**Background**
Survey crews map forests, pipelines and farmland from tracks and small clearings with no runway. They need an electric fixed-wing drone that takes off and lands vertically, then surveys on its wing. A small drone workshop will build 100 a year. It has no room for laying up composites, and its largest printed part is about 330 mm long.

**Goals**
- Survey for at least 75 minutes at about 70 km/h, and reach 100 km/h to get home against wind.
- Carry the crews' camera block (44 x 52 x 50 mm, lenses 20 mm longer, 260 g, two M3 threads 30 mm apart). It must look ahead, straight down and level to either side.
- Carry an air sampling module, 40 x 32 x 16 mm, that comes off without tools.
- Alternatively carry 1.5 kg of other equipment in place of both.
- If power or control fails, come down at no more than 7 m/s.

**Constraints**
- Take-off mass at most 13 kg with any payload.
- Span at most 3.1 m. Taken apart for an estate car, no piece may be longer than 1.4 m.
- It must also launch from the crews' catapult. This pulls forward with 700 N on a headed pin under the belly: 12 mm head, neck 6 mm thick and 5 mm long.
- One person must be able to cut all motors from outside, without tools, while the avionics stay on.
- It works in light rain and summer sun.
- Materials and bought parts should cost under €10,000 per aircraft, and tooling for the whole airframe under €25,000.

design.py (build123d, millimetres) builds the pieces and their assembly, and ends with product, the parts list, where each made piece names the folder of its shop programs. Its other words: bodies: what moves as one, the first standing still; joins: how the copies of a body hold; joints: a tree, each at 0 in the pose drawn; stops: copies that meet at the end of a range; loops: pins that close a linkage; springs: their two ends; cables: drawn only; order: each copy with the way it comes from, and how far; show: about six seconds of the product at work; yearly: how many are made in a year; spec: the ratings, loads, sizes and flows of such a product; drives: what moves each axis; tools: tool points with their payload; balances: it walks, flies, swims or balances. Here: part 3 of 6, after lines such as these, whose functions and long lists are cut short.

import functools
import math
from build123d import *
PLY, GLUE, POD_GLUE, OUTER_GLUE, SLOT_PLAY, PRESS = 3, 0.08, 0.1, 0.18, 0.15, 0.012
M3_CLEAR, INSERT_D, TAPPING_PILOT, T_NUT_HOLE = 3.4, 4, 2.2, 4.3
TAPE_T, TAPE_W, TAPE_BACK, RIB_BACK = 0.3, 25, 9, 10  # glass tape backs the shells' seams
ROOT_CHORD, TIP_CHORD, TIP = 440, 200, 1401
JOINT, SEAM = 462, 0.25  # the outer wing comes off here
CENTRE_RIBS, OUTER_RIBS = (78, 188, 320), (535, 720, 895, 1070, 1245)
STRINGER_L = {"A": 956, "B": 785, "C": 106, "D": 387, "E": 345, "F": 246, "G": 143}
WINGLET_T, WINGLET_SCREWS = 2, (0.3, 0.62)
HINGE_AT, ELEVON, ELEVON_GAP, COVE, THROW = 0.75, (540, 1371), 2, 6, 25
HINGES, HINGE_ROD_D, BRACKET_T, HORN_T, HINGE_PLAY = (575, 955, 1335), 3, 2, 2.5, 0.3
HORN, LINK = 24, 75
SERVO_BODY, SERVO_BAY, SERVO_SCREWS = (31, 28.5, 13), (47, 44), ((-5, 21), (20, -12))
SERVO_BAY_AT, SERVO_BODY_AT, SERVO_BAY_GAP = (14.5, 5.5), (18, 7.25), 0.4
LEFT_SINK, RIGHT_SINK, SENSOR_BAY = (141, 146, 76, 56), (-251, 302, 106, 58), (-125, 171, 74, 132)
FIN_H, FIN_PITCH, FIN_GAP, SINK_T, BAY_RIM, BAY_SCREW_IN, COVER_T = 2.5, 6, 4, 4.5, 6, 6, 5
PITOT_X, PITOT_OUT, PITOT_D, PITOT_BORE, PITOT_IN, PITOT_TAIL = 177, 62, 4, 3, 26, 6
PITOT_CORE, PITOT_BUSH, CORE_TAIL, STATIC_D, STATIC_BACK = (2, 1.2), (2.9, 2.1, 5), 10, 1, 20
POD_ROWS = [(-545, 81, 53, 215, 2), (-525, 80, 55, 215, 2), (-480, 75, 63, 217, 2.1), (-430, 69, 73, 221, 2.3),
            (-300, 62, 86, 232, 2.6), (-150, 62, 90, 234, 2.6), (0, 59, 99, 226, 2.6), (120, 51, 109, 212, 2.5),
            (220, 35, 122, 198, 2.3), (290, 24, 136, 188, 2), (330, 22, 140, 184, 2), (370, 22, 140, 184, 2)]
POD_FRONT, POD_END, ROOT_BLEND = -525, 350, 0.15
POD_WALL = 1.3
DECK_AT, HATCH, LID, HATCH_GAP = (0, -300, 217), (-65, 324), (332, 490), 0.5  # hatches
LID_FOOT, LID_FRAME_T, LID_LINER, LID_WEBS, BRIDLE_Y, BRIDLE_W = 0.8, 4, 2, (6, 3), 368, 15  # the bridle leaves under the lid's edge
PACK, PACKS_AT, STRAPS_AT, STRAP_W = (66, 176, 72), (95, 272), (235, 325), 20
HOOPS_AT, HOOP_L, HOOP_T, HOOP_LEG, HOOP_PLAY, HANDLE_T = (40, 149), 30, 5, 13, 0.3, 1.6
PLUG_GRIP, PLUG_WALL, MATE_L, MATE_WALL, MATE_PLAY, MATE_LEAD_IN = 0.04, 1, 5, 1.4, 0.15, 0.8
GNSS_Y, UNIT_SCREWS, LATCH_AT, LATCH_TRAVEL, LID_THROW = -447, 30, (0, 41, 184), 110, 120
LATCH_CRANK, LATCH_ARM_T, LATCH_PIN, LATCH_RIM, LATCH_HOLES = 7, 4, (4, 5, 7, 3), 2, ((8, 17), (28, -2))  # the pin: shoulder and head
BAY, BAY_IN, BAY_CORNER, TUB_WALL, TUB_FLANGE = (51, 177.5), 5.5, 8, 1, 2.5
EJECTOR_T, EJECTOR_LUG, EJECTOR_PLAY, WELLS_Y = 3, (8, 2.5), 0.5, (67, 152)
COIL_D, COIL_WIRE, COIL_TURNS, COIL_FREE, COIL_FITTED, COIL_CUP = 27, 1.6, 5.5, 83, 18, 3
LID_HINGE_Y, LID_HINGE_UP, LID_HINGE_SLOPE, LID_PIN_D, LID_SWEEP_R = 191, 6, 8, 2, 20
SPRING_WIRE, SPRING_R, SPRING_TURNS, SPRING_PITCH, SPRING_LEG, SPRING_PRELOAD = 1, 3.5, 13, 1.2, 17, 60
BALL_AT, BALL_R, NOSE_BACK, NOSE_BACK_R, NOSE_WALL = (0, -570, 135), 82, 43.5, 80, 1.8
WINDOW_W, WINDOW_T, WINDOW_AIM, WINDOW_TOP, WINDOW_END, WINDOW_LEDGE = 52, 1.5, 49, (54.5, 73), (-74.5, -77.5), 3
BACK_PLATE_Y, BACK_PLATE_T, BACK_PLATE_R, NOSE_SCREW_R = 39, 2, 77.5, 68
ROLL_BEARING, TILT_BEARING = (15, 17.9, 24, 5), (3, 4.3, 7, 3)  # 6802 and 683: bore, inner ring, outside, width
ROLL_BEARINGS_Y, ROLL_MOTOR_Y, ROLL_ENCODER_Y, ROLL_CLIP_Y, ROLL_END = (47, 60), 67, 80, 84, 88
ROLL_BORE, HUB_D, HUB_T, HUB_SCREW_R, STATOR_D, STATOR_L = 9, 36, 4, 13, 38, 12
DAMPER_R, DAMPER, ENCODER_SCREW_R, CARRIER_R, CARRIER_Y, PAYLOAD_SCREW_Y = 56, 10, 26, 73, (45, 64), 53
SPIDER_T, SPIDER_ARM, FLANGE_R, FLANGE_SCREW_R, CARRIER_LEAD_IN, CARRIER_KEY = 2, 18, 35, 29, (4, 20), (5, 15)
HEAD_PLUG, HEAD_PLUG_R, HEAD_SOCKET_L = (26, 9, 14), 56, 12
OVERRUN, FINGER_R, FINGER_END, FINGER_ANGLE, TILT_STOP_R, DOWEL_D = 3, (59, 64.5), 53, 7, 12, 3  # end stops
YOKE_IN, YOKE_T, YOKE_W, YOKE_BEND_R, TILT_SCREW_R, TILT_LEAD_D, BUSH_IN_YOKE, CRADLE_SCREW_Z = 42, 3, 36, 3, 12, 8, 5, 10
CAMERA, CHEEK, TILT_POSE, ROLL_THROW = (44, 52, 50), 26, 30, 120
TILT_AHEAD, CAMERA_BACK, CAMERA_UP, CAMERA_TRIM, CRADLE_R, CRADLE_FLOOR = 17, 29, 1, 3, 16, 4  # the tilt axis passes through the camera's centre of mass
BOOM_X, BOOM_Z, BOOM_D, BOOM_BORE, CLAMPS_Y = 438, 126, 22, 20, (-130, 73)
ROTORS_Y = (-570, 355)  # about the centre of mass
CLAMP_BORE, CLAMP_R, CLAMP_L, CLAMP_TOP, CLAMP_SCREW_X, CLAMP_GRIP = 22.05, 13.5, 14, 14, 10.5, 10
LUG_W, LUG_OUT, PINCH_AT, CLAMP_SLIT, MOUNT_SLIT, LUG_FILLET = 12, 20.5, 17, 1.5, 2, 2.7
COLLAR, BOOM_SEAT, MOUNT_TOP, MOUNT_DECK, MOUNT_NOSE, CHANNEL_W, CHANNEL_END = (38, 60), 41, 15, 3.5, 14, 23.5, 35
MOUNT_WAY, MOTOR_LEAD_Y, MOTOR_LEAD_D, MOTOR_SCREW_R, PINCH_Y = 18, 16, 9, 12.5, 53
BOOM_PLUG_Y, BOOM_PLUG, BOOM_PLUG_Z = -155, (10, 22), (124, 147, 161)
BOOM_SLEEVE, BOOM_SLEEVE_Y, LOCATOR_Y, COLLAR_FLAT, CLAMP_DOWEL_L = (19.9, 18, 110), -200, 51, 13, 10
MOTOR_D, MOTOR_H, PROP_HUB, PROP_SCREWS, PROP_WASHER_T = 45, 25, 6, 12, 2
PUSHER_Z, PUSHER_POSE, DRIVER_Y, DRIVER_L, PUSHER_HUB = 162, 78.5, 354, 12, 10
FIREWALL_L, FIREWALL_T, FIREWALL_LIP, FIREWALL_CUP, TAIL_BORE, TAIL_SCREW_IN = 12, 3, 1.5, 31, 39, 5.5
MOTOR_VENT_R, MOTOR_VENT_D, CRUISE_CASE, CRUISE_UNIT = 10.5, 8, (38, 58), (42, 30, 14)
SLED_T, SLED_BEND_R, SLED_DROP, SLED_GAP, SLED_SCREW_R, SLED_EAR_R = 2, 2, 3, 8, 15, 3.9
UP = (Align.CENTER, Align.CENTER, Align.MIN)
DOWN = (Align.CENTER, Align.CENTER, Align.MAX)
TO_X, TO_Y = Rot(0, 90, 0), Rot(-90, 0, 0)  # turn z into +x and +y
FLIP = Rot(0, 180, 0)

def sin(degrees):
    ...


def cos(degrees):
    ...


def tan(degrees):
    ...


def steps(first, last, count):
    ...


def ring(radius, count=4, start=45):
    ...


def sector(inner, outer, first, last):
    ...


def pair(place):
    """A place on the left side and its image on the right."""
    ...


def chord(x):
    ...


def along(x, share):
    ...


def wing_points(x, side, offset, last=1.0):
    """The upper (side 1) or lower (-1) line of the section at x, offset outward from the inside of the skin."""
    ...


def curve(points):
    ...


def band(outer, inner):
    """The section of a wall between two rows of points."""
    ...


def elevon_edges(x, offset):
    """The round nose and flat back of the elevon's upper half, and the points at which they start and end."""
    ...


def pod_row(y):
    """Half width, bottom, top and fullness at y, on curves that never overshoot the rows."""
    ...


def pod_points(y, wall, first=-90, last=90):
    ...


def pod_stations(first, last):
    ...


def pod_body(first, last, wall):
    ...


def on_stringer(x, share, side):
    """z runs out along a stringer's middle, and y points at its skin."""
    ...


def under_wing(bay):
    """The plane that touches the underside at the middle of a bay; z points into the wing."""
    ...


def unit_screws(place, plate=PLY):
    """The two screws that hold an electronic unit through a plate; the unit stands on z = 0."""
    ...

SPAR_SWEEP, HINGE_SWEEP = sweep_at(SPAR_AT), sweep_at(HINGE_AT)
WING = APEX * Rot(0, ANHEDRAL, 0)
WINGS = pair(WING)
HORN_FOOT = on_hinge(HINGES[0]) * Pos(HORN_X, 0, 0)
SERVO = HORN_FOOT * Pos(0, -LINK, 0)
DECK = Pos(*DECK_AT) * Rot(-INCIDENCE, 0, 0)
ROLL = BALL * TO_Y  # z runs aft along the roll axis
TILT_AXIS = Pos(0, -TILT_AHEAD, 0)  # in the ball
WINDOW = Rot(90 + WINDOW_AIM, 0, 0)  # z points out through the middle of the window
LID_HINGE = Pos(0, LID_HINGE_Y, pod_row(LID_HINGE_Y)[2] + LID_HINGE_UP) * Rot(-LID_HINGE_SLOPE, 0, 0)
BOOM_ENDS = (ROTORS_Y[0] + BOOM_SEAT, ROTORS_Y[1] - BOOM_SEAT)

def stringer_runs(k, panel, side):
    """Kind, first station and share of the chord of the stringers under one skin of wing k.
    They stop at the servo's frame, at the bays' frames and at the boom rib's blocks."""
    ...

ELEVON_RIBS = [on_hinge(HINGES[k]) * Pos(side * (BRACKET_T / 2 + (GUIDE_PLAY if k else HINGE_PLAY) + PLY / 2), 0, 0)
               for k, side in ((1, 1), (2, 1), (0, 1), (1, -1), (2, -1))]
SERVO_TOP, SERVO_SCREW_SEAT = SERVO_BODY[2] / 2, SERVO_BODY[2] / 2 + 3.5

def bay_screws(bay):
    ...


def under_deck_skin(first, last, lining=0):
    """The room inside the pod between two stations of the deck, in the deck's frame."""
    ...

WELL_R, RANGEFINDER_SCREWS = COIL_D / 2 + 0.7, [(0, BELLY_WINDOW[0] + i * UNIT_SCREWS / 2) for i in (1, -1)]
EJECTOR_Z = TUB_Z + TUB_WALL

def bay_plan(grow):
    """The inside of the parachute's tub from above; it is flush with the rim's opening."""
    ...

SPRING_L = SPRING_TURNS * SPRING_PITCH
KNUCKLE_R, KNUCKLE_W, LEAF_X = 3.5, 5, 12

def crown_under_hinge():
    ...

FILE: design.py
def make_hinge_leaf():
    with BuildPart() as leaf:
        with BuildSketch(Plane.YZ):
            Polygon((-10, -16), (-10, KNUCKLE_R + 2), (-17, KNUCKLE_R + 2), (-28, -4), (-28, -16), align=None)
        extrude(amount=LEAF_X - KNUCKLE_W / 2, both=True)
        for i in (1, -1):
            with BuildSketch(Plane.YZ.offset(i * LEAF_X)):
                Circle(KNUCKLE_R)
                Polygon((0, KNUCKLE_R), (-17, KNUCKLE_R), (-28, -4), (-28, -16), (-6, -16), (-6, -KNUCKLE_R), (0, -KNUCKLE_R), align=None)
            extrude(amount=KNUCKLE_W / 2, both=True)
        add(crown_under_hinge(), mode=Mode.SUBTRACT)
        with Locations(TO_X):
            Cylinder(LID_PIN_D / 2 + 0.1, 60, mode=Mode.SUBTRACT)
        with Locations(Pos(SPRING_L / 2, 0, SPRING_R) * TO_Y):
            Cylinder(SPRING_WIRE / 2 + 0.1, 30, align=DOWN, mode=Mode.SUBTRACT)
    return leaf.part


def make_lid_spring():
    """A torsion spring; its coils are drawn as a ring"""
    with BuildPart() as spring:
        with BuildSketch(Plane.YZ):
            Circle(SPRING_R + SPRING_WIRE / 2 + 0.02)
            Circle(SPRING_R - SPRING_WIRE / 2 - 0.02, mode=Mode.SUBTRACT)
        extrude(amount=SPRING_L / 2 + SPRING_WIRE / 2 + 0.02, both=True)
        for i, align in ((-1, UP), (1, DOWN)):
            with Locations(Pos(i * SPRING_L / 2, 0, SPRING_R) * TO_Y):
                Cylinder(SPRING_WIRE / 2, SPRING_LEG, align=align)
    return spring.part


# ---------------------------------------------------------------- camera head


@functools.cache
def nose_body(wall):
    """The ball and its neck about the y axis, wall inside the outer face."""
    r, back = BALL_R - wall, NOSE_BACK + (wall > 0)
    with BuildPart() as nose:
        with BuildSketch():
            with BuildLine():
                ThreePointArc((0, -r), (r * cos(45), -r * sin(45)), (r, 0))
                TangentArc((r, 0), (NOSE_BACK_R - wall, back), tangent=(0, 1))
                Polyline((NOSE_BACK_R - wall, back), (0, back), (0, -r))
            make_face()
        revolve(axis=Axis.Y)
    return nose.part


def window_outline(grow=0):
    """Seen along the window's own axis: round at the top, square to the seam at the back."""
    half, (side, top), (corner, end) = WINDOW_W / 2 + grow, WINDOW_TOP, WINDOW_END
    with BuildSketch() as outline:
        with BuildLine():
            EllipticalCenterArc((0, side), half, top + grow - side, start_angle=0, arc_size=180)
            Line((-half, side), (-half, corner - grow))
            ThreePointArc((-half, corner - grow), (0, end - grow), (half, corner - grow))
            Line((half, corner - grow), (half, side))
        make_face()
    return outline.sketch


def window_prism(grow):
    return WINDOW * Solid.extrude(window_outline(grow).face(), (0, 0, 2 * BALL_R))


def make_camera_window():
    with BuildPart() as window:
        add(WINDOW.inverse() * nose_body(0))
        add(WINDOW.inverse() * nose_body(WINDOW_T), mode=Mode.SUBTRACT)
        extrude(window_outline(), 2 * BALL_R, dir=(0, 0, 1), mode=Mode.INTERSECT)
    return window.part


FINGER = (270 - FINGER_ANGLE / 2, 270 + FINGER_ANGLE / 2)


def make_nose_housing():
    with BuildPart() as housing:
        add(nose_body(0))
        add(nose_body(NOSE_WALL), mode=Mode.SUBTRACT)
        add((nose_body(1) - nose_body(WINDOW_T + 2)) & window_prism(2))  # the ledge under the window
        with Locations(Pos(0, BACK_PLATE_Y, 0) * TO_Y):
            Cylinder(BACK_PLATE_R + 0.2, 10, align=UP, mode=Mode.SUBTRACT)
            with PolarLocations(NOSE_SCREW_R, 4, 45):  # bosses for the back plate
                with Locations((3.2, 0)):
                    Box(15.4, 9, 8, align=DOWN)
                Cylinder(INSERT_D / 2, 6, align=DOWN, mode=Mode.SUBTRACT)
        # a finger reaches through the back plate: it clocks the ball and is its end stop
        for outer, end in ((BALL_R - 2.4, BACK_PLATE_Y), (FINGER_R[1], FINGER_END)):
            extrude(TO_Y * Pos(0, 0, end) * sector(FINGER_R[0], outer, *FINGER), end - BACK_PLATE_Y + 8, dir=(0, -1, 0))
        add(window_prism(0.25) - nose_body(WINDOW_T + GLUE), mode=Mode.SUBTRACT)
        add(window_prism(-WINDOW_LEDGE), mode=Mode.SUBTRACT)
    return housing.part


PAYLOAD_SEAT = 77.5
HEAD_PLUG_PLACE = Pos(0, HEAD_PLUG_R, CARRIER_Y[1] + HEAD_PLUG[2])  # where plug and socket meet
KEY_RIB = Pos(0, -CARRIER_R, CARRIER_Y[1])


def make_nose_frame():
    """Glued in the pod's mouth, with a key rib at the top and the head's socket at the bottom. Its lip runs inside the turning
    nose as a labyrinth, and is the snubber that takes the ball's load on the ground."""
    mouth, back = BACK_PLATE_Y + BACK_PLATE_T + 1, CARRIER_Y[1]
    with BuildPart() as frame:
        Cylinder(BALL_R, back + 2, align=UP)
        Cylinder(CARRIER_R - 3, 100, align=UP, mode=Mode.SUBTRACT)
        with Locations((0, HEAD_PLUG_R + HEAD_PLUG[1] / 2 + 3, back)):
            Box(HEAD_PLUG[0] - 6, 20, HEAD_PLUG[2] + 2, align=(Align.CENTER, Align.MIN, Align.MIN))
        with Locations(HEAD_PLUG_PLACE * Pos(0, -HEAD_PLUG[1] / 2 - 2, 1)):
            Box(HEAD_PLUG[0] + 4, 30, HEAD_SOCKET_L - 3, align=(Align.CENTER, Align.MIN, Align.MIN))
        add(ROLL.inverse() * pod_body(POD_FRONT, POD_FRONT + 60, POD_WALL + POD_GLUE), mode=Mode.INTERSECT)
        with Locations((0, 0, mouth)):
            Cylinder(CARRIER_R + 3.5, 5, align=UP)
            Cylinder(CARRIER_R + 0.2, back - mouth, align=UP, mode=Mode.SUBTRACT)
            Cone(CARRIER_R + 1.4, CARRIER_R + 0.2, 3, align=UP, mode=Mode.SUBTRACT)
        with BuildSketch(Plane.XZ.offset(CARRIER_R)):
            with Locations((0, back)):
                SlotOverall(2 * CARRIER_KEY[1], CARRIER_KEY[0], rotation=90)
                Rectangle(10, 40, align=(Align.CENTER, Align.MIN), mode=Mode.SUBTRACT)
        extrude(amount=2, both=True)
        with Locations(HEAD_PLUG_PLACE):
            Box(HEAD_PLUG[0] + 2 * GLUE, HEAD_PLUG[1] + 2 * GLUE, HEAD_SOCKET_L, align=UP, mode=Mode.SUBTRACT)
        with Locations([Pos(0, 0, PAYLOAD_SCREW_Y) * Rot(0, i * 90, 0) * Pos(0, 0, PAYLOAD_SEAT) for i in (1, -1)]):
            Cylinder(M3_CLEAR / 2, 10, align=DOWN, mode=Mode.SUBTRACT)
            Cylinder(3.3, 5, align=UP, mode=Mode.SUBTRACT)
    return frame.part

def make_payload_carrier():
    """The cup by which the whole head plugs into the nose frame, one way only."""
    (front, back), (lead, angle), stop = CARRIER_Y, CARRIER_LEAD_IN, ROLL_THROW + OVERRUN
    with BuildPart() as carrier:
        with BuildSketch(Plane.XZ):
            Polygon((CARRIER_R - 2, front), (CARRIER_R, front), (CARRIER_R, back - lead), (CARRIER_R - lead * tan(angle), back),
                    (DAMPER_R - 12, back), (DAMPER_R - 12, back - 3), (CARRIER_R - 2, back - 3), align=None)
        revolve(axis=Axis.Z)
        for first in (FINGER[1] + stop, FINGER[0] - stop - 5):
            extrude(Pos(0, 0, front + 1) * sector(FINGER_R[0] + 0.5, CARRIER_R - 1.6, first, first + 5), back - front - 2, dir=(0, 0, 1))
        with Locations(KEY_RIB):
            Box(CARRIER_KEY[0] + 0.4, 5, CARRIER_KEY[1] + 0.5, align=DOWN, mode=Mode.SUBTRACT)
        with Locations((0, HEAD_PLUG_R, back)):
            Box(HEAD_PLUG[0] + 4, HEAD_PLUG[1] + 4, 4, align=UP)
            Box(HEAD_PLUG[0] + 2 * GLUE, HEAD_PLUG[1] + 2 * GLUE, 4, align=UP, mode=Mode.SUBTRACT)
        with Locations([Pos(0, 0, PAYLOAD_SCREW_Y) * Rot(0, i * 90, 0) * Pos(0, 0, CARRIER_R) for i in (1, -1)]):
            with Locations((0, 0, -1)):
                Cylinder(4.5, 6, align=DOWN)
            Cylinder(INSERT_D / 2, 7, align=DOWN, mode=Mode.SUBTRACT)
        with BuildSketch(Plane.XY.offset(back)):
            with PolarLocations(DAMPER_R, 4, 45):
                Circle(M3_CLEAR / 2)
            with PolarLocations(NOSE_SCREW_R, 4, 45):  # the driver reaches the nose's screws through these
                Circle(2.5)
        extrude(amount=-3, mode=Mode.SUBTRACT)
    return carrier.part


def make_roll_spider():
    """Sets the four rubber mounts wide apart: at 35 N/mm each, the nose's weight closes 0.15 mm of its 1 mm seam."""
    with BuildPart() as spider:
        with BuildSketch():
            Circle(FLANGE_R)
            for turn in (45, -45):
                SlotCenterToCenter(2 * DAMPER_R, SPIDER_ARM, rotation=turn)
            Circle(STATOR_D / 2 + 2.7, mode=Mode.SUBTRACT)
            with Locations(ring(DAMPER_R) + ring(FLANGE_SCREW_R)):
                Circle(M3_CLEAR / 2, mode=Mode.SUBTRACT)
            with PolarLocations(ENCODER_SCREW_R, 2):  # room for the tips of the encoder's screws
                Circle(M3_CLEAR / 2, mode=Mode.SUBTRACT)
        extrude(amount=SPIDER_T)
    return spider.part


def make_back_plate():
    with BuildPart() as plate:
        with BuildSketch():
            Circle(BACK_PLATE_R)
            Circle(ROLL_BEARING[0] / 2 + 0.1, mode=Mode.SUBTRACT)
            with Locations(ring(HUB_SCREW_R) + ring(NOSE_SCREW_R)):
                Circle(M3_CLEAR / 2, mode=Mode.SUBTRACT)
            add(sector(FINGER_R[0] - 0.25, FINGER_R[1] + 0.25, FINGER[0] - 0.25, FINGER[1] + 0.25), mode=Mode.SUBTRACT)
        extrude(amount=BACK_PLATE_T)
    return plate.part


SPIGOT_Y, HUB_Y = BACK_PLATE_Y + 0.2, BACK_PLATE_Y + BACK_PLATE_T
CLIP_D, CLIP_T, SHOULDER_D = 12, 1.3, 17.6  # DIN 6799


def make_roll_shaft():
    """Hollow, for the camera's leads."""
    seat, bore, groove = (ROLL_BEARING[0] + PRESS / 2) / 2, ROLL_BORE / 2, ROLL_CLIP_Y + CLIP_T + 0.05
    with BuildPart() as shaft:
        with BuildSketch(Plane.XZ):
            Polygon((bore, SPIGOT_Y), (seat - 0.3, SPIGOT_Y), (seat, SPIGOT_Y + 0.3), (seat, HUB_Y), (HUB_D / 2, HUB_Y), (HUB_D / 2, HUB_Y + HUB_T),
                    (SHOULDER_D / 2, HUB_Y + HUB_T), (SHOULDER_D / 2, ROLL_BEARINGS_Y[0]), (seat, ROLL_BEARINGS_Y[0]), (seat, ROLL_CLIP_Y),
                    (CLIP_D / 2, ROLL_CLIP_Y), (CLIP_D / 2, groove), (seat, groove), (seat, ROLL_END - 0.5), (seat - 0.5, ROLL_END), (bore, ROLL_END), align=None)
        revolve(axis=Axis.Z)
        with PolarLocations(HUB_SCREW_R, 4, 45):
            Cylinder(1.5, ROLL_END, align=UP, mode=Mode.SUBTRACT)
    return shaft.part


SPIDER_Y = CARRIER_Y[1] + DAMPER
ROLL_FLANGE = (SPIDER_Y + SPIDER_T, SPIDER_Y + SPIDER_T + 3)


def make_roll_housing():
    """Seats for two 6802 bearings and the motor's stator."""
    (front, rear), width, seat = ROLL_BEARINGS_Y, ROLL_BEARING[3], (ROLL_BEARING[2] - PRESS) / 2
    stator = STATOR_D / 2 + 0.02
    with BuildPart() as housing:
        with BuildSketch(Plane.XZ):
            Polygon((seat + 0.4, front), (seat + 3, front), (seat + 3, rear + 2), (stator + 2.5, rear + 2), (stator + 2.5, ROLL_FLANGE[0]),
                    (FLANGE_R, ROLL_FLANGE[0]), (FLANGE_R, ROLL_FLANGE[1]), (stator + 0.4, ROLL_FLANGE[1]), (stator, ROLL_FLANGE[1] - 0.4),
                    (stator, ROLL_MOTOR_Y), (stator - 2, ROLL_MOTOR_Y), (stator - 2, rear + width), (seat + 0.4, rear + width), (seat, rear + width - 0.4),
                    (seat, rear), (seat - 1, rear), (seat - 1, front + width), (seat, front + width), (seat, front + 0.4), align=None)
        revolve(axis=Axis.Z)
        with Locations(ring(FLANGE_SCREW_R) + ring(ENCODER_SCREW_R, 2, 0)):
            Cylinder(1.5, ROLL_END, align=UP, mode=Mode.SUBTRACT)
    return housing.part


TILT_STOP = TILT_AXIS * Rot(45, 0, 0) * Pos(-YOKE_IN - YOKE_T, TILT_STOP_R, 0) * TO_X  # in the middle of the tilt's range


def make_yoke():
    """A bent U: the tilt motor on its left arm, a 683 bearing and the stop pin in its right."""
    with BuildPart() as yoke:
        with BuildSketch() as plan:
            for half, back, radius, mode in ((YOKE_IN + YOKE_T, BACK_PLATE_Y, YOKE_BEND_R + YOKE_T, Mode.ADD),
                                             (YOKE_IN, BACK_PLATE_Y - YOKE_T, YOKE_BEND_R, Mode.SUBTRACT)):
                with Locations((0, back)):
                    RectangleRounded(2 * half, 100, radius, align=(Align.CENTER, Align.MAX), mode=mode)
        extrude(amount=YOKE_W / 2, both=True)
        with BuildSketch(Plane.YZ):
            with Locations((-TILT_AHEAD, 0)):
                Circle(YOKE_W / 2)
                Rectangle(TILT_AHEAD + BACK_PLATE_Y + 1, YOKE_W + 2, align=(Align.MIN, Align.CENTER))
        extrude(amount=2 * YOKE_IN, both=True, mode=Mode.INTERSECT)
        with Locations(TO_Y):
            Cylinder(ROLL_BORE / 2, 50, align=UP, mode=Mode.SUBTRACT)
            with PolarLocations(HUB_SCREW_R, 4, 45):
                Cylinder(M3_CLEAR / 2, 50, align=UP, mode=Mode.SUBTRACT)
        with Locations(TILT_AXIS * TO_X):
            Cylinder(TILT_LEAD_D / 2, 50, align=UP, mode=Mode.SUBTRACT)
            Cylinder((TILT_BEARING[2] - PRESS) / 2, 50, align=DOWN, mode=Mode.SUBTRACT)
            with PolarLocations(TILT_SCREW_R, 4, 45):
                Cylinder(M3_CLEAR / 2, 50, align=UP, mode=Mode.SUBTRACT)
        with Locations(TILT_STOP):
            Cylinder((DOWEL_D - PRESS) / 2, YOKE_T, align=UP, mode=Mode.SUBTRACT)
    return yoke.part


CAMERA_FEET = [Pos(i * UNIT_SCREWS / 2, 0, CAMERA_UP - CAMERA[2] / 2) for i in (1, -1)]


def make_camera_cradle():
    """The camera slides on its floor until it balances, and is screwed down through two slots.
    The slot in its quadrant ends the tilt both ways."""
    inside, swing, floor = CAMERA[0] / 2 + 0.2, 45 + OVERRUN - math.degrees(0.25 / TILT_STOP_R), CAMERA_FEET[0].position.Z
    with BuildPart() as cradle:
        with BuildSketch(Plane.YZ):
            Circle(CRADLE_R)
            Rectangle(2 * CRADLE_R, CRADLE_FLOOR - floor, align=(Align.CENTER, Align.MAX))
        extrude(amount=CHEEK, both=True)
        with Locations((0, 0, floor)):
            Box(2 * inside, 2 * CRADLE_R, CAMERA[2], align=UP, mode=Mode.SUBTRACT)
        with BuildSketch(Plane.XY.offset(floor)):
            with Locations([(foot.position.X, 0) for foot in CAMERA_FEET]):
                SlotCenterToCenter(2 * CAMERA_TRIM, M3_CLEAR, rotation=90)
        extrude(amount=-CRADLE_FLOOR, mode=Mode.SUBTRACT)
        with BuildSketch(Plane.YZ.offset(1 - YOKE_IN)):
            add(sector(4, TILT_STOP_R + 4.5, -68, 68))
            SlotArc(Edge.make_circle(TILT_STOP_R, start_angle=-swing, end_angle=swing), DOWEL_D + 0.5, mode=Mode.SUBTRACT)
        extrude(amount=3)
        with Locations(Pos(-CHEEK, 0, 0) * TO_X):
            Cylinder(5, YOKE_IN - CHEEK - 1, align=DOWN)
            Cylinder(TILT_BEARING[0] / 2 + 0.05, YOKE_IN, align=DOWN, mode=Mode.SUBTRACT)
        with Locations(TO_X):
            Cylinder(TILT_LEAD_D / 2, 30, align=UP, mode=Mode.SUBTRACT)
        with Locations([Pos(inside, 0, i * CRADLE_SCREW_Z) * Rot(0, -90, 0) for i in (1, -1)]):
            CounterSinkHole(M3_CLEAR / 2, 3.4, 6, 90)
            Cylinder(3.5, 2 * CHEEK, align=UP, mode=Mode.SUBTRACT)  # the driver comes through the other cheek
    return cradle.part


# ---------------------------------------------------------------- booms and pusher


def clamp_outline(sharp=False):
    """Seen along the boom, as (x, z): flat on top, with the pinch lug inboard."""
    with BuildSketch() as outline:
        Circle(CLAMP_R)
        Rectangle(2 * CLAMP_R, CLAMP_TOP, align=(Align.CENTER, Align.MIN))
        Rectangle(LUG_OUT, LUG_W, align=(Align.MAX, Align.CENTER))
        if not sharp:
            fillet([v for v in outline.vertices() if abs(abs(v.Y) - LUG_W / 2) < 0.01 and v.X > 1 - LUG_OUT], LUG_FILLET)
            fillet(outline.vertices().group_by(Axis.X)[0], 1)
    return outline.sketch


CLAMP_THREAD = 6.8


def make_boom_clamp():
    with BuildPart() as clamp:
        extrude(Plane.XZ * clamp_outline(), CLAMP_L / 2, both=True)
        with Locations(TO_Y):
            Cylinder(CLAMP_BORE / 2, CLAMP_L, mode=Mode.SUBTRACT)
        Box(LUG_OUT, CLAMP_L, CLAMP_SLIT, align=(Align.MAX, Align.CENTER, Align.CENTER), mode=Mode.SUBTRACT)
        with Locations((-PINCH_AT, 0, 0)):
            Cylinder(M3_CLEAR / 2, LUG_W, align=DOWN, mode=Mode.SUBTRACT)
            Cylinder(1.5, LUG_W, align=UP, mode=Mode.SUBTRACT)
        with Locations((CLAMP_SCREW_X, 0, CLAMP_TOP), (-CLAMP_SCREW_X, 0, CLAMP_TOP)):
            Cylinder(1.5, CLAMP_THREAD, align=DOWN, mode=Mode.SUBTRACT)
            Cylinder(1.25, CLAMP_THREAD + 0.8, align=DOWN, mode=Mode.SUBTRACT)
        # a dowel clocks and stops it on the tube, and pilots it in the wing
        Cylinder((DOWEL_D - PRESS) / 2, CLAMP_TOP, align=UP, mode=Mode.SUBTRACT)
    return clamp.part


def mount_profile():
    """Seen from the side, as (y, z): the cheeks rise from the collar to the motor's deck."""
    knee = (COLLAR[0] - 2, -6)
    with BuildSketch() as profile:
        Polygon((-MOUNT_NOSE, MOUNT_TOP), (-MOUNT_NOSE, MOUNT_TOP - 6), knee, (COLLAR[0] + 8, -LUG_OUT), (COLLAR[1], -LUG_OUT),
                (COLLAR[1], MOUNT_TOP), align=None)
        fillet([v for v in profile.vertices() if abs(v.X - knee[0]) < 0.01], 6)
        fillet(profile.vertices().group_by(Axis.X)[0], 2)
    return profile.sketch


def collar_outline():
    """Seen along the boom, as (x, z): round, with the pinch lug below and a flat on top for the locating screw."""
    with BuildSketch() as outline:
        Circle(CLAMP_R)
        with Locations((0, COLLAR_FLAT)):
            Rectangle(LUG_W, 2, align=(Align.CENTER, Align.MIN), mode=Mode.SUBTRACT)
        Rectangle(LUG_W, LUG_OUT, align=(Align.CENTER, Align.MAX))
        fillet([v for v in outline.vertices() if abs(abs(v.X) - LUG_W / 2) < 0.01 and v.Y > 1 - LUG_OUT], LUG_FILLET)
    return outline.sketch


def mount_channel():
    with BuildSketch() as channel:
        with Locations((0, CHANNEL_END)):
            RectangleRounded(CHANNEL_W, CHANNEL_END + MOUNT_NOSE + 8, 5.5, align=(Align.CENTER, Align.MAX))
    return channel.sketch


def make_motor_mount():
    """The motor's axis is z; the boom comes from +y and stops in the collar."""
    with BuildPart() as mount:
        extrude(Plane.YZ * mount_profile(), CLAMP_R, both=True)
        with BuildSketch(Plane.XZ.offset(-COLLAR[1])):
            Rectangle(60, 60)
            add(collar_outline(), mode=Mode.SUBTRACT)
        extrude(amount=COLLAR[1] - COLLAR[0], mode=Mode.SUBTRACT)
        extrude(Pos(0, 0, MOUNT_TOP - MOUNT_DECK) * mount_channel(), -50, mode=Mode.SUBTRACT)
        with Locations(Pos(0, BOOM_SEAT, 0) * TO_Y):
            Cylinder(CLAMP_BORE / 2, 30, align=UP, mode=Mode.SUBTRACT)
            Cylinder(MOUNT_WAY / 2, 13, align=DOWN, mode=Mode.SUBTRACT)
        with Locations((0, CHANNEL_END - 2, 0)):
            Box(MOUNT_SLIT, 40, 30, align=(Align.CENTER, Align.MIN, Align.MAX), mode=Mode.SUBTRACT)
        with Locations(Pos(0, PINCH_Y, -PINCH_AT) * TO_X):
            Cylinder(M3_CLEAR / 2, LUG_W, align=UP, mode=Mode.SUBTRACT)
            Cylinder(1.5, LUG_W, align=DOWN, mode=Mode.SUBTRACT)
        with Locations((0, LOCATOR_Y, 0)):  # its tip enters the tube, and sets the motor upright
            Cylinder(1.5, COLLAR_FLAT, align=UP, mode=Mode.SUBTRACT)
        with Locations([(x, y, MOUNT_TOP) for x, y in ring(MOTOR_SCREW_R)]):  # the motor's four M3 on 25
            Hole(M3_CLEAR / 2, MOUNT_DECK)
        with Locations((0, 0, MOUNT_TOP), (0, MOTOR_LEAD_Y, MOUNT_TOP)):
            Hole(MOTOR_LEAD_D / 2, MOUNT_DECK)
    return mount.part


def make_propeller_washer():
    with BuildPart() as washer:
        with BuildSketch():
            Circle(10)
            Circle(2.1, mode=Mode.SUBTRACT)
            with PolarLocations(PROP_SCREWS / 2, 2):
                Circle(1.6, mode=Mode.SUBTRACT)
        extrude(amount=PROP_WASHER_T)
    return washer.part


TAIL_R, FIREWALL_D = POD_ROWS[-1][1] - POD_WALL - POD_GLUE, TAIL_BORE - 0.06


def make_tail_ring():
    """Glued in the pod's tail, where it ties both shells."""
    with BuildPart() as tail:
        Cylinder(TAIL_R, FIREWALL_L, align=DOWN)
        Hole(TAIL_BORE / 2)
        chamfer(tail.edges().group_by(Axis.Z)[-1].sort_by(SortBy.RADIUS)[0], 0.3)
        with Locations(Pos(0, 0, -TAIL_SCREW_IN) * TO_X):
            Hole(M3_CLEAR / 2)
    return tail.part


def make_firewall():
    """A cup that plugs into the tail ring and comes out with the motor."""
    with BuildPart() as firewall:
        Cylinder(FIREWALL_D / 2, FIREWALL_L, align=DOWN)
        chamfer(firewall.edges().group_by(Axis.Z)[0], 0.5)
        Cylinder(TAIL_R, FIREWALL_LIP, align=UP)
        with Locations((0, 0, FIREWALL_T - FIREWALL_L)):
            Cylinder(FIREWALL_CUP / 2, FIREWALL_L, align=UP, mode=Mode.SUBTRACT)
        Hole(5)
        with PolarLocations(MOTOR_SCREW_R, 4, 45):
            Hole(M3_CLEAR / 2)
        with PolarLocations(MOTOR_VENT_R, 4):
            Hole(MOTOR_VENT_D / 2)
        with Locations(Pos(0, 0, -TAIL_SCREW_IN) * TO_X):
            Hole(1.5)
    return firewall.part


SLED_EARS = ring(SLED_SCREW_R, 4, 225)[:2]  # x and z from the middle of the motor's back
SLED_W, SLED_L, SLED_FOOT = 2 * (SLED_EARS[1][0] + SLED_EAR_R), SLED_GAP + CRUISE_UNIT[0], SLED_EAR_R - SLED_EARS[1][1]
SLED_NOTCH = (MOTOR_VENT_D + 1, SLED_DROP + SLED_T + SLED_BEND_R + 1)  # clears the motor's lower vent: width, and depth under the axis
ON_SLED = Pos(0, CRUISE_UNIT[0] / 2 - SLED_L, -SLED_DROP) * Rot(0, 0, 90)


def make_controller_sled():
    """An angle on the back of the cruise motor. It carries the controller lengthwise, so that both come out through the tail ring."""
    with BuildPart() as sled:
        with BuildSketch(Plane.YZ):
            for inset, radius, mode in ((0, SLED_BEND_R + SLED_T, Mode.ADD), (SLED_T, SLED_BEND_R, Mode.SUBTRACT)):
                with Locations((-inset, -SLED_DROP - inset)):
                    RectangleRounded(2 * SLED_L, 2 * SLED_FOOT, radius, align=(Align.MAX, Align.MAX), mode=mode)
        extrude(amount=SLED_W / 2, both=True)
        with BuildSketch(Plane.XZ):
            RectangleRounded(SLED_W, 2 * SLED_FOOT, SLED_EAR_R)
            with Locations((0, -SLED_NOTCH[1])):
                RectangleRounded(SLED_NOTCH[0], SLED_FOOT, 2, align=(Align.CENTER, Align.MAX), mode=Mode.SUBTRACT)
            with Locations(SLED_EARS):
                Circle(M3_CLEAR / 2, mode=Mode.SUBTRACT)
        extrude(amount=SLED_L, mode=Mode.INTERSECT)
        with Locations(unit_screws(ON_SLED, SLED_T)):
            Cylinder(M3_CLEAR / 2, SLED_T, align=DOWN, mode=Mode.SUBTRACT)
    return sled.part


DRIVER_D, PILOT_D, PILOT_L, DRIVER_THREAD, SHAFT_D, SHAFT_IN = 20, 6, 14, 8, 6, 8
CROSS_PIN, CROSS_PIN_AT = (2.5, 18), 4


def make_propeller_driver():
    """A cross pin holds it on the motor's shaft, and sets it to the motor's index."""
    with BuildPart() as driver:
        Cylinder(DRIVER_D / 2, DRIVER_L, align=UP)
        Cylinder(PILOT_D / 2 - 0.02, DRIVER_L + PILOT_L, align=UP)
        chamfer(driver.edges().filter_by(GeomType.CIRCLE).sort_by(Axis.Z)[-1], 0.5)
        Cylinder(SHAFT_D / 2, SHAFT_IN + 0.5, align=UP, mode=Mode.SUBTRACT)
        Cylinder(SHAFT_D / 2 - 0.1, SHAFT_IN + 1, align=UP, mode=Mode.SUBTRACT)
        with Locations(Pos(0, 0, CROSS_PIN_AT) * TO_Y):
            Hole((CROSS_PIN[0] - PRESS) / 2)
        with Locations([(x, y, DRIVER_L) for x, y in ring(PROP_SCREWS / 2, 2, 0)]):
            Cylinder(1.5, DRIVER_THREAD, align=DOWN, mode=Mode.SUBTRACT)
            Cylinder(1.25, DRIVER_THREAD + 1, align=DOWN, mode=Mode.SUBTRACT)
    return driver.part


SPINNER_R, SPINNER_L, SPINNER_SKIRT, SPINNER_TIP, SPINNER_FLOOR, SPINNER_BORE = 12, 26, 6, 2, 8, 5


def make_spinner():
    """Clamps the pusher propeller by two screws."""
    with BuildPart() as spinner:
        with BuildSketch(Plane.XZ):
            with BuildLine():
                Polyline((SPINNER_TIP, SPINNER_L), (0, SPINNER_L), (0, 0), (SPINNER_R, 0), (SPINNER_R, SPINNER_SKIRT))
                TangentArc((SPINNER_R, SPINNER_SKIRT), (SPINNER_TIP, SPINNER_L), tangent=(0, 1))
            make_face()
        revolve(axis=Axis.Z)
        Cylinder(PILOT_D / 2, SPINNER_BORE, align=UP, mode=Mode.SUBTRACT)
        Cylinder(PILOT_D / 2 - 0.1, SPINNER_BORE + 0.5, align=UP, mode=Mode.SUBTRACT)
        with Locations([(x, y, SPINNER_FLOOR) for x, y in ring(PROP_SCREWS / 2, 2, 0)]):
            Cylinder(3, SPINNER_L, align=UP, mode=Mode.SUBTRACT)
            Cylinder(1.6, SPINNER_FLOOR, align=DOWN, mode=Mode.SUBTRACT)
    return spinner.part


# ---------------------------------------------------------------- bought parts


def tube(outside, bore, length):
    with BuildPart() as part:
        Cylinder(outside / 2, length, align=UP)
        if bore:
            Cylinder(bore / 2, length, align=UP, mode=Mode.SUBTRACT)
    return part.part


def sliding_tube(outside, bore, length, lead_in=0.6):
    """Both ends are chamfered, inside and out."""
    with BuildPart() as part:
        add(tube(outside, bore, length))
        chamfer(part.edges().filter_by(GeomType.CIRCLE), lead_in)
    return part.part


def nose_tape(first, last):
    """Glass tape, laid wet behind the seam of the leading edge."""
    def row(x, offset):
        upper, lower = (wing_points(x, side, offset, TAPE_BACK / chord(x))[::4] for side in (1, -1))
        return lower[:0:-1] + upper

    return Solid.make_loft([band(row(x, -GLUE), row(x, -GLUE - TAPE_T)) for x in (first, last)], ruled=True)


def elevon_tape(first, last):
    def row(x, offset):
        centre = Vector(x, along(x, HINGE_AT), 0)
        radius = (elevon_edges(x, offset)[1] - centre).length
        return [centre + Vector(0, cos(a), sin(a)) * radius for a in steps(120, 240, 9)]

    return Solid.make_loft([band(row(x, -GLUE), row(x, -GLUE - TAPE_T)) for x in (first + 8, last - 8)], ruled=True)


def pod_tape(first, last, angle):
    """angle: -90 on the belly, 90 on the back."""
    def row(y, wall):
        spread = math.degrees(math.asin(TAPE_W / 2 / pod_row(y)[0]))
        return pod_points(y, wall, angle - spread, angle + spread)[::4]

    inside = POD_WALL + POD_GLUE
    return Solid.make_loft([band(row(y, inside), row(y, inside + TAPE_T)) for y in pod_stations(first, last)])


def screw(d, length, head, height, domed=False):
    with BuildPart() as part:
        Cylinder(head / 2, height, align=UP)
        fillet(part.edges().group_by(Axis.Z)[-1], height * (0.8 if domed else 0.1))
        Cylinder(d / 2, length, align=DOWN)
        with BuildSketch(Plane.XY.offset(height)):
            RegularPolygon(0.35 * d, 6)
        extrude(amount=-0.55 * height, mode=Mode.SUBTRACT)
    return part.part


def button_screw(d, length):
    return screw(d, length, 1.9 * d, 0.55 * d, domed=True)


def cap_screw(d, length):
    return screw(d, length, {2: 3.8, 3: 5.5}[d], d)


def tapping_screw(length):
    return screw(2.9, length, 5.5, 2.4, domed=True)


def sunk_screw(length):
    with BuildPart() as part:
        Cone(1.5, 3.36, 1.86, align=DOWN)
        Cylinder(1.5, length, align=DOWN)
    return part.part


def hanging(outside, bore, length):
    """An insert, set screw or rod: from z = 0 down."""
    with BuildPart() as part:
        Cylinder(outside / 2, length, align=DOWN)
        if bore:
            Cylinder(bore / 2, length, align=DOWN, mode=Mode.SUBTRACT)
    return part.part


def t_nut():
    with BuildPart() as nut:
        Cylinder(4.5, 1, align=DOWN)
        Cylinder(2.1, PLY, align=UP)
        Cylinder(1.5, 10, mode=Mode.SUBTRACT)
    return nut.part


def wing_screw():
    with BuildPart() as part:
        Cylinder(3, 4, align=UP)
        Cylinder(1.5, 7, align=DOWN)
        with BuildSketch(Plane.XY.offset(2.8)):
            SlotOverall(14, 3.5)
        extrude(amount=2.5)
    return part.part


def e_clip():
    with BuildPart() as clip:
        with BuildSketch():
            Circle(11.5)
            Circle(CLIP_D / 2, mode=Mode.SUBTRACT)
            Rectangle(15, 10.4, align=(Align.MIN, Align.CENTER), mode=Mode.SUBTRACT)
        extrude(amount=CLIP_T)
    return clip.part


def bearing_rings(bore, inner, outside, width):
    return tube(inner, bore, width), tube(outside, inner + 0.1, width)


def unit(width, length, height, screws=True):
    """A cased electronic unit that stands on z = 0."""
    with BuildPart() as case:
        with BuildSketch():
            RectangleRounded(width, length, min(width, length) / 10)
        extrude(amount=height)
        chamfer(case.edges().group_by(Axis.Z)[-1], 0.5)
        if screws:
            with Locations((UNIT_SCREWS / 2, 0), (-UNIT_SCREWS / 2, 0)):
                Cylinder(1.5, 5, align=UP, mode=Mode.SUBTRACT)
    return case.part


def block(*size, align=UP):
    with BuildPart() as part:
        Box(*size, align=align)
    return part.part


def power_half(kind, height, shrouded):
    """One half of a power connector; it meets the other at z = 0 and lies below. The live half has the nose, with sunk contacts."""
    width, depth, _, _, nose, *_ = kind
    with BuildPart() as half:
        Box(width, depth, height, align=DOWN)
        if shrouded:
            Box(width - 2 * PLUG_WALL, depth - 2 * PLUG_WALL, nose, align=DOWN, mode=Mode.SUBTRACT)
        else:
            Box(width - 2 * PLUG_WALL + PLUG_GRIP, depth - 2 * PLUG_WALL + PLUG_GRIP, nose, align=UP)
    return half.part


def mating_outline(width, depth, grow=0):
    """A blind-mate connector's nose. One corner is cut off, so that it goes in one way only."""
    with BuildSketch() as outline:
        Rectangle(width - 2 * MATE_WALL + 2 * grow, depth - 2 * MATE_WALL + 2 * grow)
        chamfer(outline.vertices().group_by(Axis.Y)[-1].sort_by(Axis.X)[-1], 2.5)
    return outline.sketch


def mating_plug(width, depth, length, corner=0.5, nose=None):
    """Its body lies below z = 0, its tapered nose above."""
    with BuildPart() as plug:
        with BuildSketch():
            RectangleRounded(width, depth, corner)
        extrude(amount=-length)
        extrude(mating_outline(*nose or (width, depth)), MATE_L, dir=(0, 0, 1))
        chamfer(plug.edges().group_by(Axis.Z)[-1], MATE_LEAD_IN)
    return plug.part


def mating_socket(width, depth, length, nose=None):
    with BuildPart() as socket:
        Box(width, depth, length, align=UP)
        extrude(mating_outline(*nose or (width, depth), MATE_PLAY), MATE_L + 0.5, dir=(0, 0, 1), mode=Mode.SUBTRACT)
    return socket.part


def lift_stator():
    with BuildPart() as stator:
        Cylinder(MOTOR_D / 2 - 1, 5, align=UP)
        chamfer(stator.edges().group_by(Axis.Z)[0], 2)
        Cylinder(9, 19, align=UP)
        with Locations((0, 0, 6)):
            with PolarLocations(13.5, 18):  # wound teeth
                Box(10, 2.8, 13, align=UP)
        Cylinder(2.02, 19, align=UP, mode=Mode.SUBTRACT)
        with PolarLocations(MOTOR_SCREW_R, 4, 45):
            Cylinder(1.5, 5, align=UP, mode=Mode.SUBTRACT)
    return stator.part


def lift_rotor():
    with BuildPart() as rotor:
        with Locations((0, 0, 5.5)):
            Cylinder(MOTOR_D / 2, MOTOR_H - 6.5, align=UP)
            chamfer(rotor.edges().group_by(Axis.Z)[-1], 2)
            Cylinder(19, 14, align=UP, mode=Mode.SUBTRACT)
        with PolarLocations(14.5, 6):
            Cylinder(3.8, MOTOR_H, align=UP, mode=Mode.SUBTRACT)
        with Locations((0, 0, MOTOR_H)):
            Cylinder(10, 4, align=DOWN)
            with PolarLocations(PROP_SCREWS / 2, 2):
                Cylinder(1.5, 5.5, align=DOWN, mode=Mode.SUBTRACT)
        Cylinder(2, MOTOR_H + PROP_HUB + PROP_WASHER_T, align=UP)
    return rotor.part


def propeller(rows, hand, hub_d, hub_h, bore, lead=0):
    """Two blades about z; hand 1 pulls along +z when it turns anticlockwise."""
    sections = []
    for radius, width, angle, thickness in rows:
        plane = Plane((radius, 0, hub_h / 2), x_dir=(0, cos(angle), hand * sin(angle)), z_dir=(1, 0, 0))
        sections.append(Wire([curve([plane.from_local_coords((width * (cos(a) / 2 + lead), thickness / 2 * sin(a))) for a in steps(first, first + 180, 9)]) for first in (0, 180)]))
    with BuildPart() as part:
        Cylinder(hub_d / 2, hub_h, align=UP)
        with PolarLocations(0, 2):
            add(Solid.make_loft(sections))
        Hole(bore / 2)
        with PolarLocations(PROP_SCREWS / 2, 2):
            Hole(1.55)
    return part.part


CRUISE_BACK_HOLES = [Pos(x, -z, -CRUISE_CASE[1]) for x, z in SLED_EARS]


def cruise_stator():
    """The fixed case, with the windings on its mounting face at z = 0, and the leads and two more threads at its other end."""
    outside, length = CRUISE_CASE
    with BuildPart() as stator:
        Cylinder(outside / 2, length, align=DOWN)
        chamfer(stator.edges().group_by(Axis.Z)[0], 1)
        with Locations((0, 0, -8)):
            Cylinder(outside / 2 - 1, length - 13, align=DOWN, mode=Mode.SUBTRACT)
        Cylinder(15, 45, align=DOWN)
        Cylinder(SHAFT_D / 2 + 0.02, length - 2, align=DOWN, mode=Mode.SUBTRACT)
        with PolarLocations(MOTOR_VENT_R, 4):
            Cylinder(MOTOR_VENT_D / 2, length, align=DOWN, mode=Mode.SUBTRACT)
        with PolarLocations(MOTOR_SCREW_R, 4, 45):
            Cylinder(1.5, 6, align=DOWN, mode=Mode.SUBTRACT)
        with Locations(CRUISE_BACK_HOLES):
            Cylinder(1.5, 5, align=UP, mode=Mode.SUBTRACT)
    return stator.part


def cruise_rotor():
    driver = DRIVER_Y - POD_END + FIREWALL_L
    with BuildPart() as rotor:
        with Locations((0, 0, -8.5)):
            Cylinder(17.5, 42, align=DOWN)
            Cylinder(15.5, 38, align=DOWN, mode=Mode.SUBTRACT)
            with PolarLocations(MOTOR_VENT_R, 6):
                Cylinder(MOTOR_VENT_D / 2, 42, align=DOWN, mode=Mode.SUBTRACT)
        with Locations((0, 0, driver + SHAFT_IN)):
            Cylinder(SHAFT_D / 2, driver + SHAFT_IN + CRUISE_CASE[1] - 2.5, align=DOWN)
        with Locations(Pos(0, 0, driver + CROSS_PIN_AT) * TO_Y):
            Cylinder(CROSS_PIN[0] / 2, 2 * SHAFT_D, mode=Mode.SUBTRACT)
    return rotor.part


def lift_controller():
    """Its aluminium cheeks give their heat to the bore of the boom."""
    with BuildPart() as controller:
        Cylinder(BOOM_BORE / 2 - 0.05, 50, align=UP)
        Box(30, 10, 100, mode=Mode.INTERSECT)
    return controller.part


def plug_slot():
    with BuildSketch() as slot:
        with Locations((0, BOOM_PLUG_Y)):
            SlotOverall(BOOM_PLUG[1] + 2 * GLUE, BOOM_PLUG[0] + 2 * GLUE, rotation=90)
    return slot.sketch


def boom_tube():
    """Its top has the plug's slot, and in line with that a hole for each clamp's dowel and each mount's locating screw."""
    with BuildPart() as boom:
        with Locations(Pos(0, BOOM_ENDS[0], 0) * TO_Y):
            add(tube(BOOM_D, BOOM_BORE, BOOM_ENDS[1] - BOOM_ENDS[0]))
        extrude(plug_slot(), BOOM_D, mode=Mode.SUBTRACT)
        with Locations([(0, y) for y in (ROTORS_Y[0] + LOCATOR_Y, *CLAMPS_Y, ROTORS_Y[1] - LOCATOR_Y)]):
            Cylinder(DOWEL_D / 2 + 0.05, BOOM_D, align=UP, mode=Mode.SUBTRACT)
    return boom.part


def boom_sleeve():
    """Doubles the wall round the slot and under the front clamp."""
    with BuildPart() as sleeve:
        with Locations(Pos(0, BOOM_SLEEVE_Y, 0) * TO_Y):
            add(tube(*BOOM_SLEEVE))
        extrude(plug_slot(), BOOM_D, mode=Mode.SUBTRACT)
    return sleeve.part


def servo_case():
    with BuildPart() as case:
        with Locations((*SERVO_BODY_AT, 0)):
            Box(*SERVO_BODY)
        with Locations(TO_X):
            Cylinder(2.52, 8, align=UP, mode=Mode.SUBTRACT)
    return case.part


def servo_arm():
    with BuildPart() as arm:
        with BuildSketch(Plane.YZ):
            Circle(4.5)
            with Locations((0, HORN / 2)):
                SlotCenterToCenter(HORN, 6, rotation=90)
            with Locations((0, HORN)):
                Circle(1, mode=Mode.SUBTRACT)
        extrude(amount=HORN_T / 2, both=True)
        with Locations(TO_X):
            Cylinder(2.5, 7.9, align=UP)
    return arm.part


LINK_W, LINK_L, LINK_THREAD, BALL_D, LOCK_NUT = 5, 16, 8, 4.4, (4, 1.6)


def ball_link():
    """The eye is about x, the shank along +y."""
    with BuildPart() as link:
        with Locations(TO_Y):
            Cylinder(1.9, LINK_L, align=UP)
            with Locations((0, 0, LINK_L)):
                Cylinder(1, LINK_THREAD, align=DOWN, mode=Mode.SUBTRACT)
        with Locations(TO_X):
            Cylinder(3.2, 2.6)
            Cylinder(1.7, LINK_W, mode=Mode.SUBTRACT)
            Sphere(BALL_D / 2 + 0.03, mode=Mode.SUBTRACT)
    return link.part


def link_ball():
    with BuildPart() as ball:
        with Locations(TO_X):
            Sphere(BALL_D / 2)
            Cylinder(1.55, LINK_W)
            Cylinder(1.03, LINK_W, mode=Mode.SUBTRACT)
    return ball.part


def lock_nut():
    with BuildPart() as nut:
        with BuildSketch():
            RegularPolygon(LOCK_NUT[0] / 2, 6, major_radius=False)
            Circle(1, mode=Mode.SUBTRACT)
        extrude(amount=LOCK_NUT[1])
    return nut.part


SLEEVE_L, SLEEVE_BRANCH = PITOT_TAIL + CORE_TAIL + 4, (PITOT_TAIL + 2.5, 9)


def hose_sleeve():
    """A tee that grips the tails of both tubes: the total pressure leaves by its end, the static by its branch."""
    branch = Pos(0, 0, SLEEVE_BRANCH[0]) * Rot(0, -90, 0)
    with BuildPart() as sleeve:
        Cylinder(3.5, SLEEVE_L, align=UP)
        with Locations(branch):
            Cylinder(2.5, SLEEVE_BRANCH[1], align=UP)
            Cylinder(1, SLEEVE_BRANCH[1], align=UP, mode=Mode.SUBTRACT)
        Cylinder(PITOT_D / 2 - 0.3, PITOT_TAIL + 4, align=UP, mode=Mode.SUBTRACT)
        Hole(PITOT_CORE[0] / 2 - 0.2)
    return sleeve.part


def battery_pack():
    """A webbing handle on top lifts it; a tab on its rear end draws it back out of the hoops. Both lie flat."""
    with BuildPart() as pack:
        Box(*PACK, align=UP)
        fillet(pack.edges().filter_by(Axis.Z), 8)
        with Locations((0, 0, PACK[2])):
            Box(STRAP_W, 52, HANDLE_T, align=UP)
            Box(STRAP_W, 44, 0.6, align=UP, mode=Mode.SUBTRACT)
        with Locations((0, PACK[1] / 2, PACK[2] - 6)):
            Box(STRAP_W, 1, 50, align=(Align.CENTER, Align.MIN, Align.MAX))
    return pack.part


def strap():
    with BuildPart() as loop:
        with BuildSketch(Plane.XZ):
            with Locations((0, (PACK[2] - PLY) / 2)):
                RectangleRounded(PACK[0] + 2, PACK[2] + PLY + 2, 1)
                Rectangle(PACK[0], PACK[2] + PLY, mode=Mode.SUBTRACT)
        extrude(amount=STRAP_W / 2, both=True)
    return loop.part

def parachute_pack():
    """The bag fills the tub up to the lid, and gives way over the ejector's cups and where the lid's rear web swings."""
    with BuildPart() as pack:
        extrude(Pos(0, 0, EJECTOR_Z + EJECTOR_T) * bay_plan(-EJECTOR_PLAY), 100, dir=(0, 0, 1))
        add(DECK * under_deck_skin(*LID, LID_LINER), mode=Mode.INTERSECT)
        with Locations(LID_HINGE * TO_X):
            Cylinder(LID_SWEEP_R, 120, mode=Mode.SUBTRACT)
        with Locations([(0, y, EJECTOR_Z) for y in WELLS_Y]):
            Cylinder(WELL_R + 2 * TUB_WALL, COIL_CUP + EJECTOR_T, align=UP, mode=Mode.SUBTRACT)
    return pack.part


def latch_servo():
    with BuildPart() as case:
        add(servo_case())
        with Locations([(x, y, SERVO_TOP) for x, y in LATCH_HOLES]):
            Cylinder(1.5, 5, align=DOWN, mode=Mode.SUBTRACT)
    return case.part


def latch_arm():
    """The servo's short horn; its outer face is x = 0, and it stands upright."""
    with BuildPart() as arm:
        with BuildSketch(Plane.YZ):
            Circle(4)
            with Locations((0, LATCH_CRANK / 2)):
                SlotCenterToCenter(LATCH_CRANK, 7, rotation=90)
            with Locations((0, LATCH_CRANK)):
                Circle(1.5, mode=Mode.SUBTRACT)
        extrude(amount=-LATCH_ARM_T)
        with Locations(TO_X):
            Cylinder(2.5, LATCH_ARM_T + 6.4, align=DOWN)
    return arm.part


def shoulder_screw(d, length, head, height):
    """The shoulder stands on z = 0, and the M3 thread lies below."""
    with BuildPart() as part:
        Cylinder(1.5, LATCH_ARM_T, align=DOWN)
        with Locations((0, 0, length)):
            add(screw(d, length, head, height))
    return part.part


def roll_stator():
    with BuildPart() as stator:
        Cylinder(STATOR_D / 2, STATOR_L, align=UP)
        Cylinder(STATOR_D / 2 - 2.5, STATOR_L, align=UP, mode=Mode.SUBTRACT)
        with PolarLocations(14.5, 12):
            Box(5.6, 4.5, STATOR_L, align=UP)
    return stator.part


def roll_rotor():
    """Its sleeve reaches from the rear bearing to the encoder's ring."""
    first = ROLL_BEARINGS_Y[1] + ROLL_BEARING[3] - ROLL_MOTOR_Y
    with BuildPart() as rotor:
        Cylinder(11.2, STATOR_L, align=UP)
        with Locations((0, 0, first)):
            Cylinder(SHOULDER_D / 2, ROLL_ENCODER_Y - ROLL_MOTOR_Y - first, align=UP)
        Cylinder(ROLL_BEARING[0] / 2 + 0.02, 60, mode=Mode.SUBTRACT)
    return rotor.part


def encoder_reader():
    with BuildPart() as reader:
        with BuildSketch():
            Circle(22)
            SlotCenterToCenter(2 * ENCODER_SCREW_R, 8)
            Circle(13.5, mode=Mode.SUBTRACT)
            with Locations((0, 4)):
                Rectangle(60, 30, align=(Align.CENTER, Align.MIN), mode=Mode.SUBTRACT)
            with PolarLocations(ENCODER_SCREW_R, 2):
                Circle(1.6, mode=Mode.SUBTRACT)
        extrude(amount=3)
    return reader.part


TILT_MOTOR_L = YOKE_IN - CHEEK


def tilt_stator():
    """z = 0 lies on the yoke's arm, and z points to the camera."""
    with BuildPart() as stator:
        Cylinder(17.5, 5, align=UP)
        Cylinder(14, 10.5, align=UP)
        Cylinder(4.52, 11, align=UP, mode=Mode.SUBTRACT)
        with PolarLocations(TILT_SCREW_R, 4, 45):
            Cylinder(1.5, 4.5, align=UP, mode=Mode.SUBTRACT)
    return stator.part


def tilt_rotor():
    with BuildPart() as rotor:
        with Locations((0, 0, 5.5)):
            Cylinder(17.5, TILT_MOTOR_L - 5.5, align=UP)
            Cylinder(14.5, 5.3, align=UP, mode=Mode.SUBTRACT)
        with Locations((0, 0, 1)):
            Cylinder(4.5, 12, align=UP)
        Cylinder(3.5, TILT_MOTOR_L, align=UP, mode=Mode.SUBTRACT)
        with Locations([(i * CRADLE_SCREW_Z, 0, TILT_MOTOR_L) for i in (1, -1)]):
            Cylinder(1.5, 4.8, align=DOWN, mode=Mode.SUBTRACT)
    return rotor.part


def camera():
    """Daylight zoom above, near-infrared below; it looks along -y."""
    with BuildPart() as body:
        with Locations((0, CAMERA_BACK, CAMERA_UP)):
            Box(*CAMERA, align=(Align.CENTER, Align.MAX, Align.CENTER))
        fillet(body.edges().filter_by(Axis.Y), 4)
        for z, radius, length in ((4, 12, 20), (-16.5, 8, 14)):
            with Locations(Pos(0, CAMERA_BACK - CAMERA[1], CAMERA_UP + z) * TO_Y):
                Cylinder(radius, length, align=DOWN)
                with Locations((0, 0, -length)):
                    Cylinder(radius - 2, 1.5, align=UP, mode=Mode.SUBTRACT)
        with Locations(CAMERA_FEET):
            Cylinder(1.5, 6, align=UP, mode=Mode.SUBTRACT)
    return body.part


# ---------------------------------------------------------------- places: left before right, front before rear


def wings(*places):
    return [side for place in places for side in pair(WING * place)]


def hand(place, k):
    """A place of the left wing on wing k, 1 left or 2 right."""
    return pair(WING * place)[k - 1]


def on_bay(bay):
    return WINGS[bay[0] < 0] * under_wing(bay)


def aft(radius_points, y, place=ROLL, turn=Rot()):
    return [place * Pos(u, v, y) * turn for u, v in radius_points]


SINK_BAYS = (LEFT_SINK, RIGHT_SINK)
SENSOR = on_bay(SENSOR_BAY)
LINK_X = -HORN_T / 2 - LINK_W / 2
LINKS = wings(SERVO * Pos(LINK_X, 0, HORN), HORN_FOOT * Pos(LINK_X, 0, HORN) * Rot(0, 0, 180))
LINK_SCREWS = wings(*[place * Pos(LINK_X - LINK_W / 2, 0, HORN) * Rot(0, -90, 0) for place in (SERVO, HORN_FOOT)])
PUSHROD_L, LINER_L, LINER_PLAY = 55, 54, 0.2
PUSHRODS = wings(SERVO * Pos(LINK_X, (LINK + PUSHROD_L) / 2, HORN) * TO_Y)
COVER_SCREWS = wings(*[SERVO * Pos(x, y, SERVO_SCREW_SEAT) for x, y in SERVO_SCREWS])
WINGLET_FIXINGS = wings(*[Pos(TIP + WINGLET_T, along(TIP, u), 1) * TO_X for u in WINGLET_SCREWS])
HINGE_ROD_IN = 8
HINGE_ROD_L = round((TIP - 1.5 - HINGES[0]) / cos(HINGE_SWEEP)) + HINGE_ROD_IN
GUIDES = wings(*[rib * Pos(-PLY / 2, 0, 0) * TO_X for rib in (ELEVON_RIBS[2], ELEVON_RIBS[0])])
# Where each length of glass tape begins and ends
NOSE_TAPES = {"Left root": (76, PITOT_X - 10), "Left centre": (PITOT_X + 10, JOINT - 1), "Right centre": (76, JOINT - 1),
              "Left outer": (JOINT + 1, TIP - 1), "Right outer": (JOINT + 1, TIP - 1)}
BELLY_TAPES = dict(zip("ABCDEF", ((-478, -355), (-349, -207), (-113, 24), (38, 86), (142, 194), (201, 336))))
CROWN_TAPES = dict(zip("AB", ((-471, -376), (201, 336))))
ANTENNA = Pos(CENTRE_RIBS[2] - PLY / 2, along(CENTRE_RIBS[2], 0.5), 8.5) * Rot(0, -90, 0)
# For each kind of stringer, its copies: the skin (wing, panel, side) and the place
STRINGERS = {name: [((k, panel, side), hand(on_stringer(first, share, side), k)) for k in (1, 2) for panel in ("centre", "outer") for side in (1, -1)
                    for kind, first, share in stringer_runs(k, panel, side) if kind == name] for name in STRINGER_L}
SINK_FIXINGS = [on_bay(bay) * Pos(x, y, FIN_H) * FLIP for bay in SINK_BAYS for x, y in bay_screws(bay)]
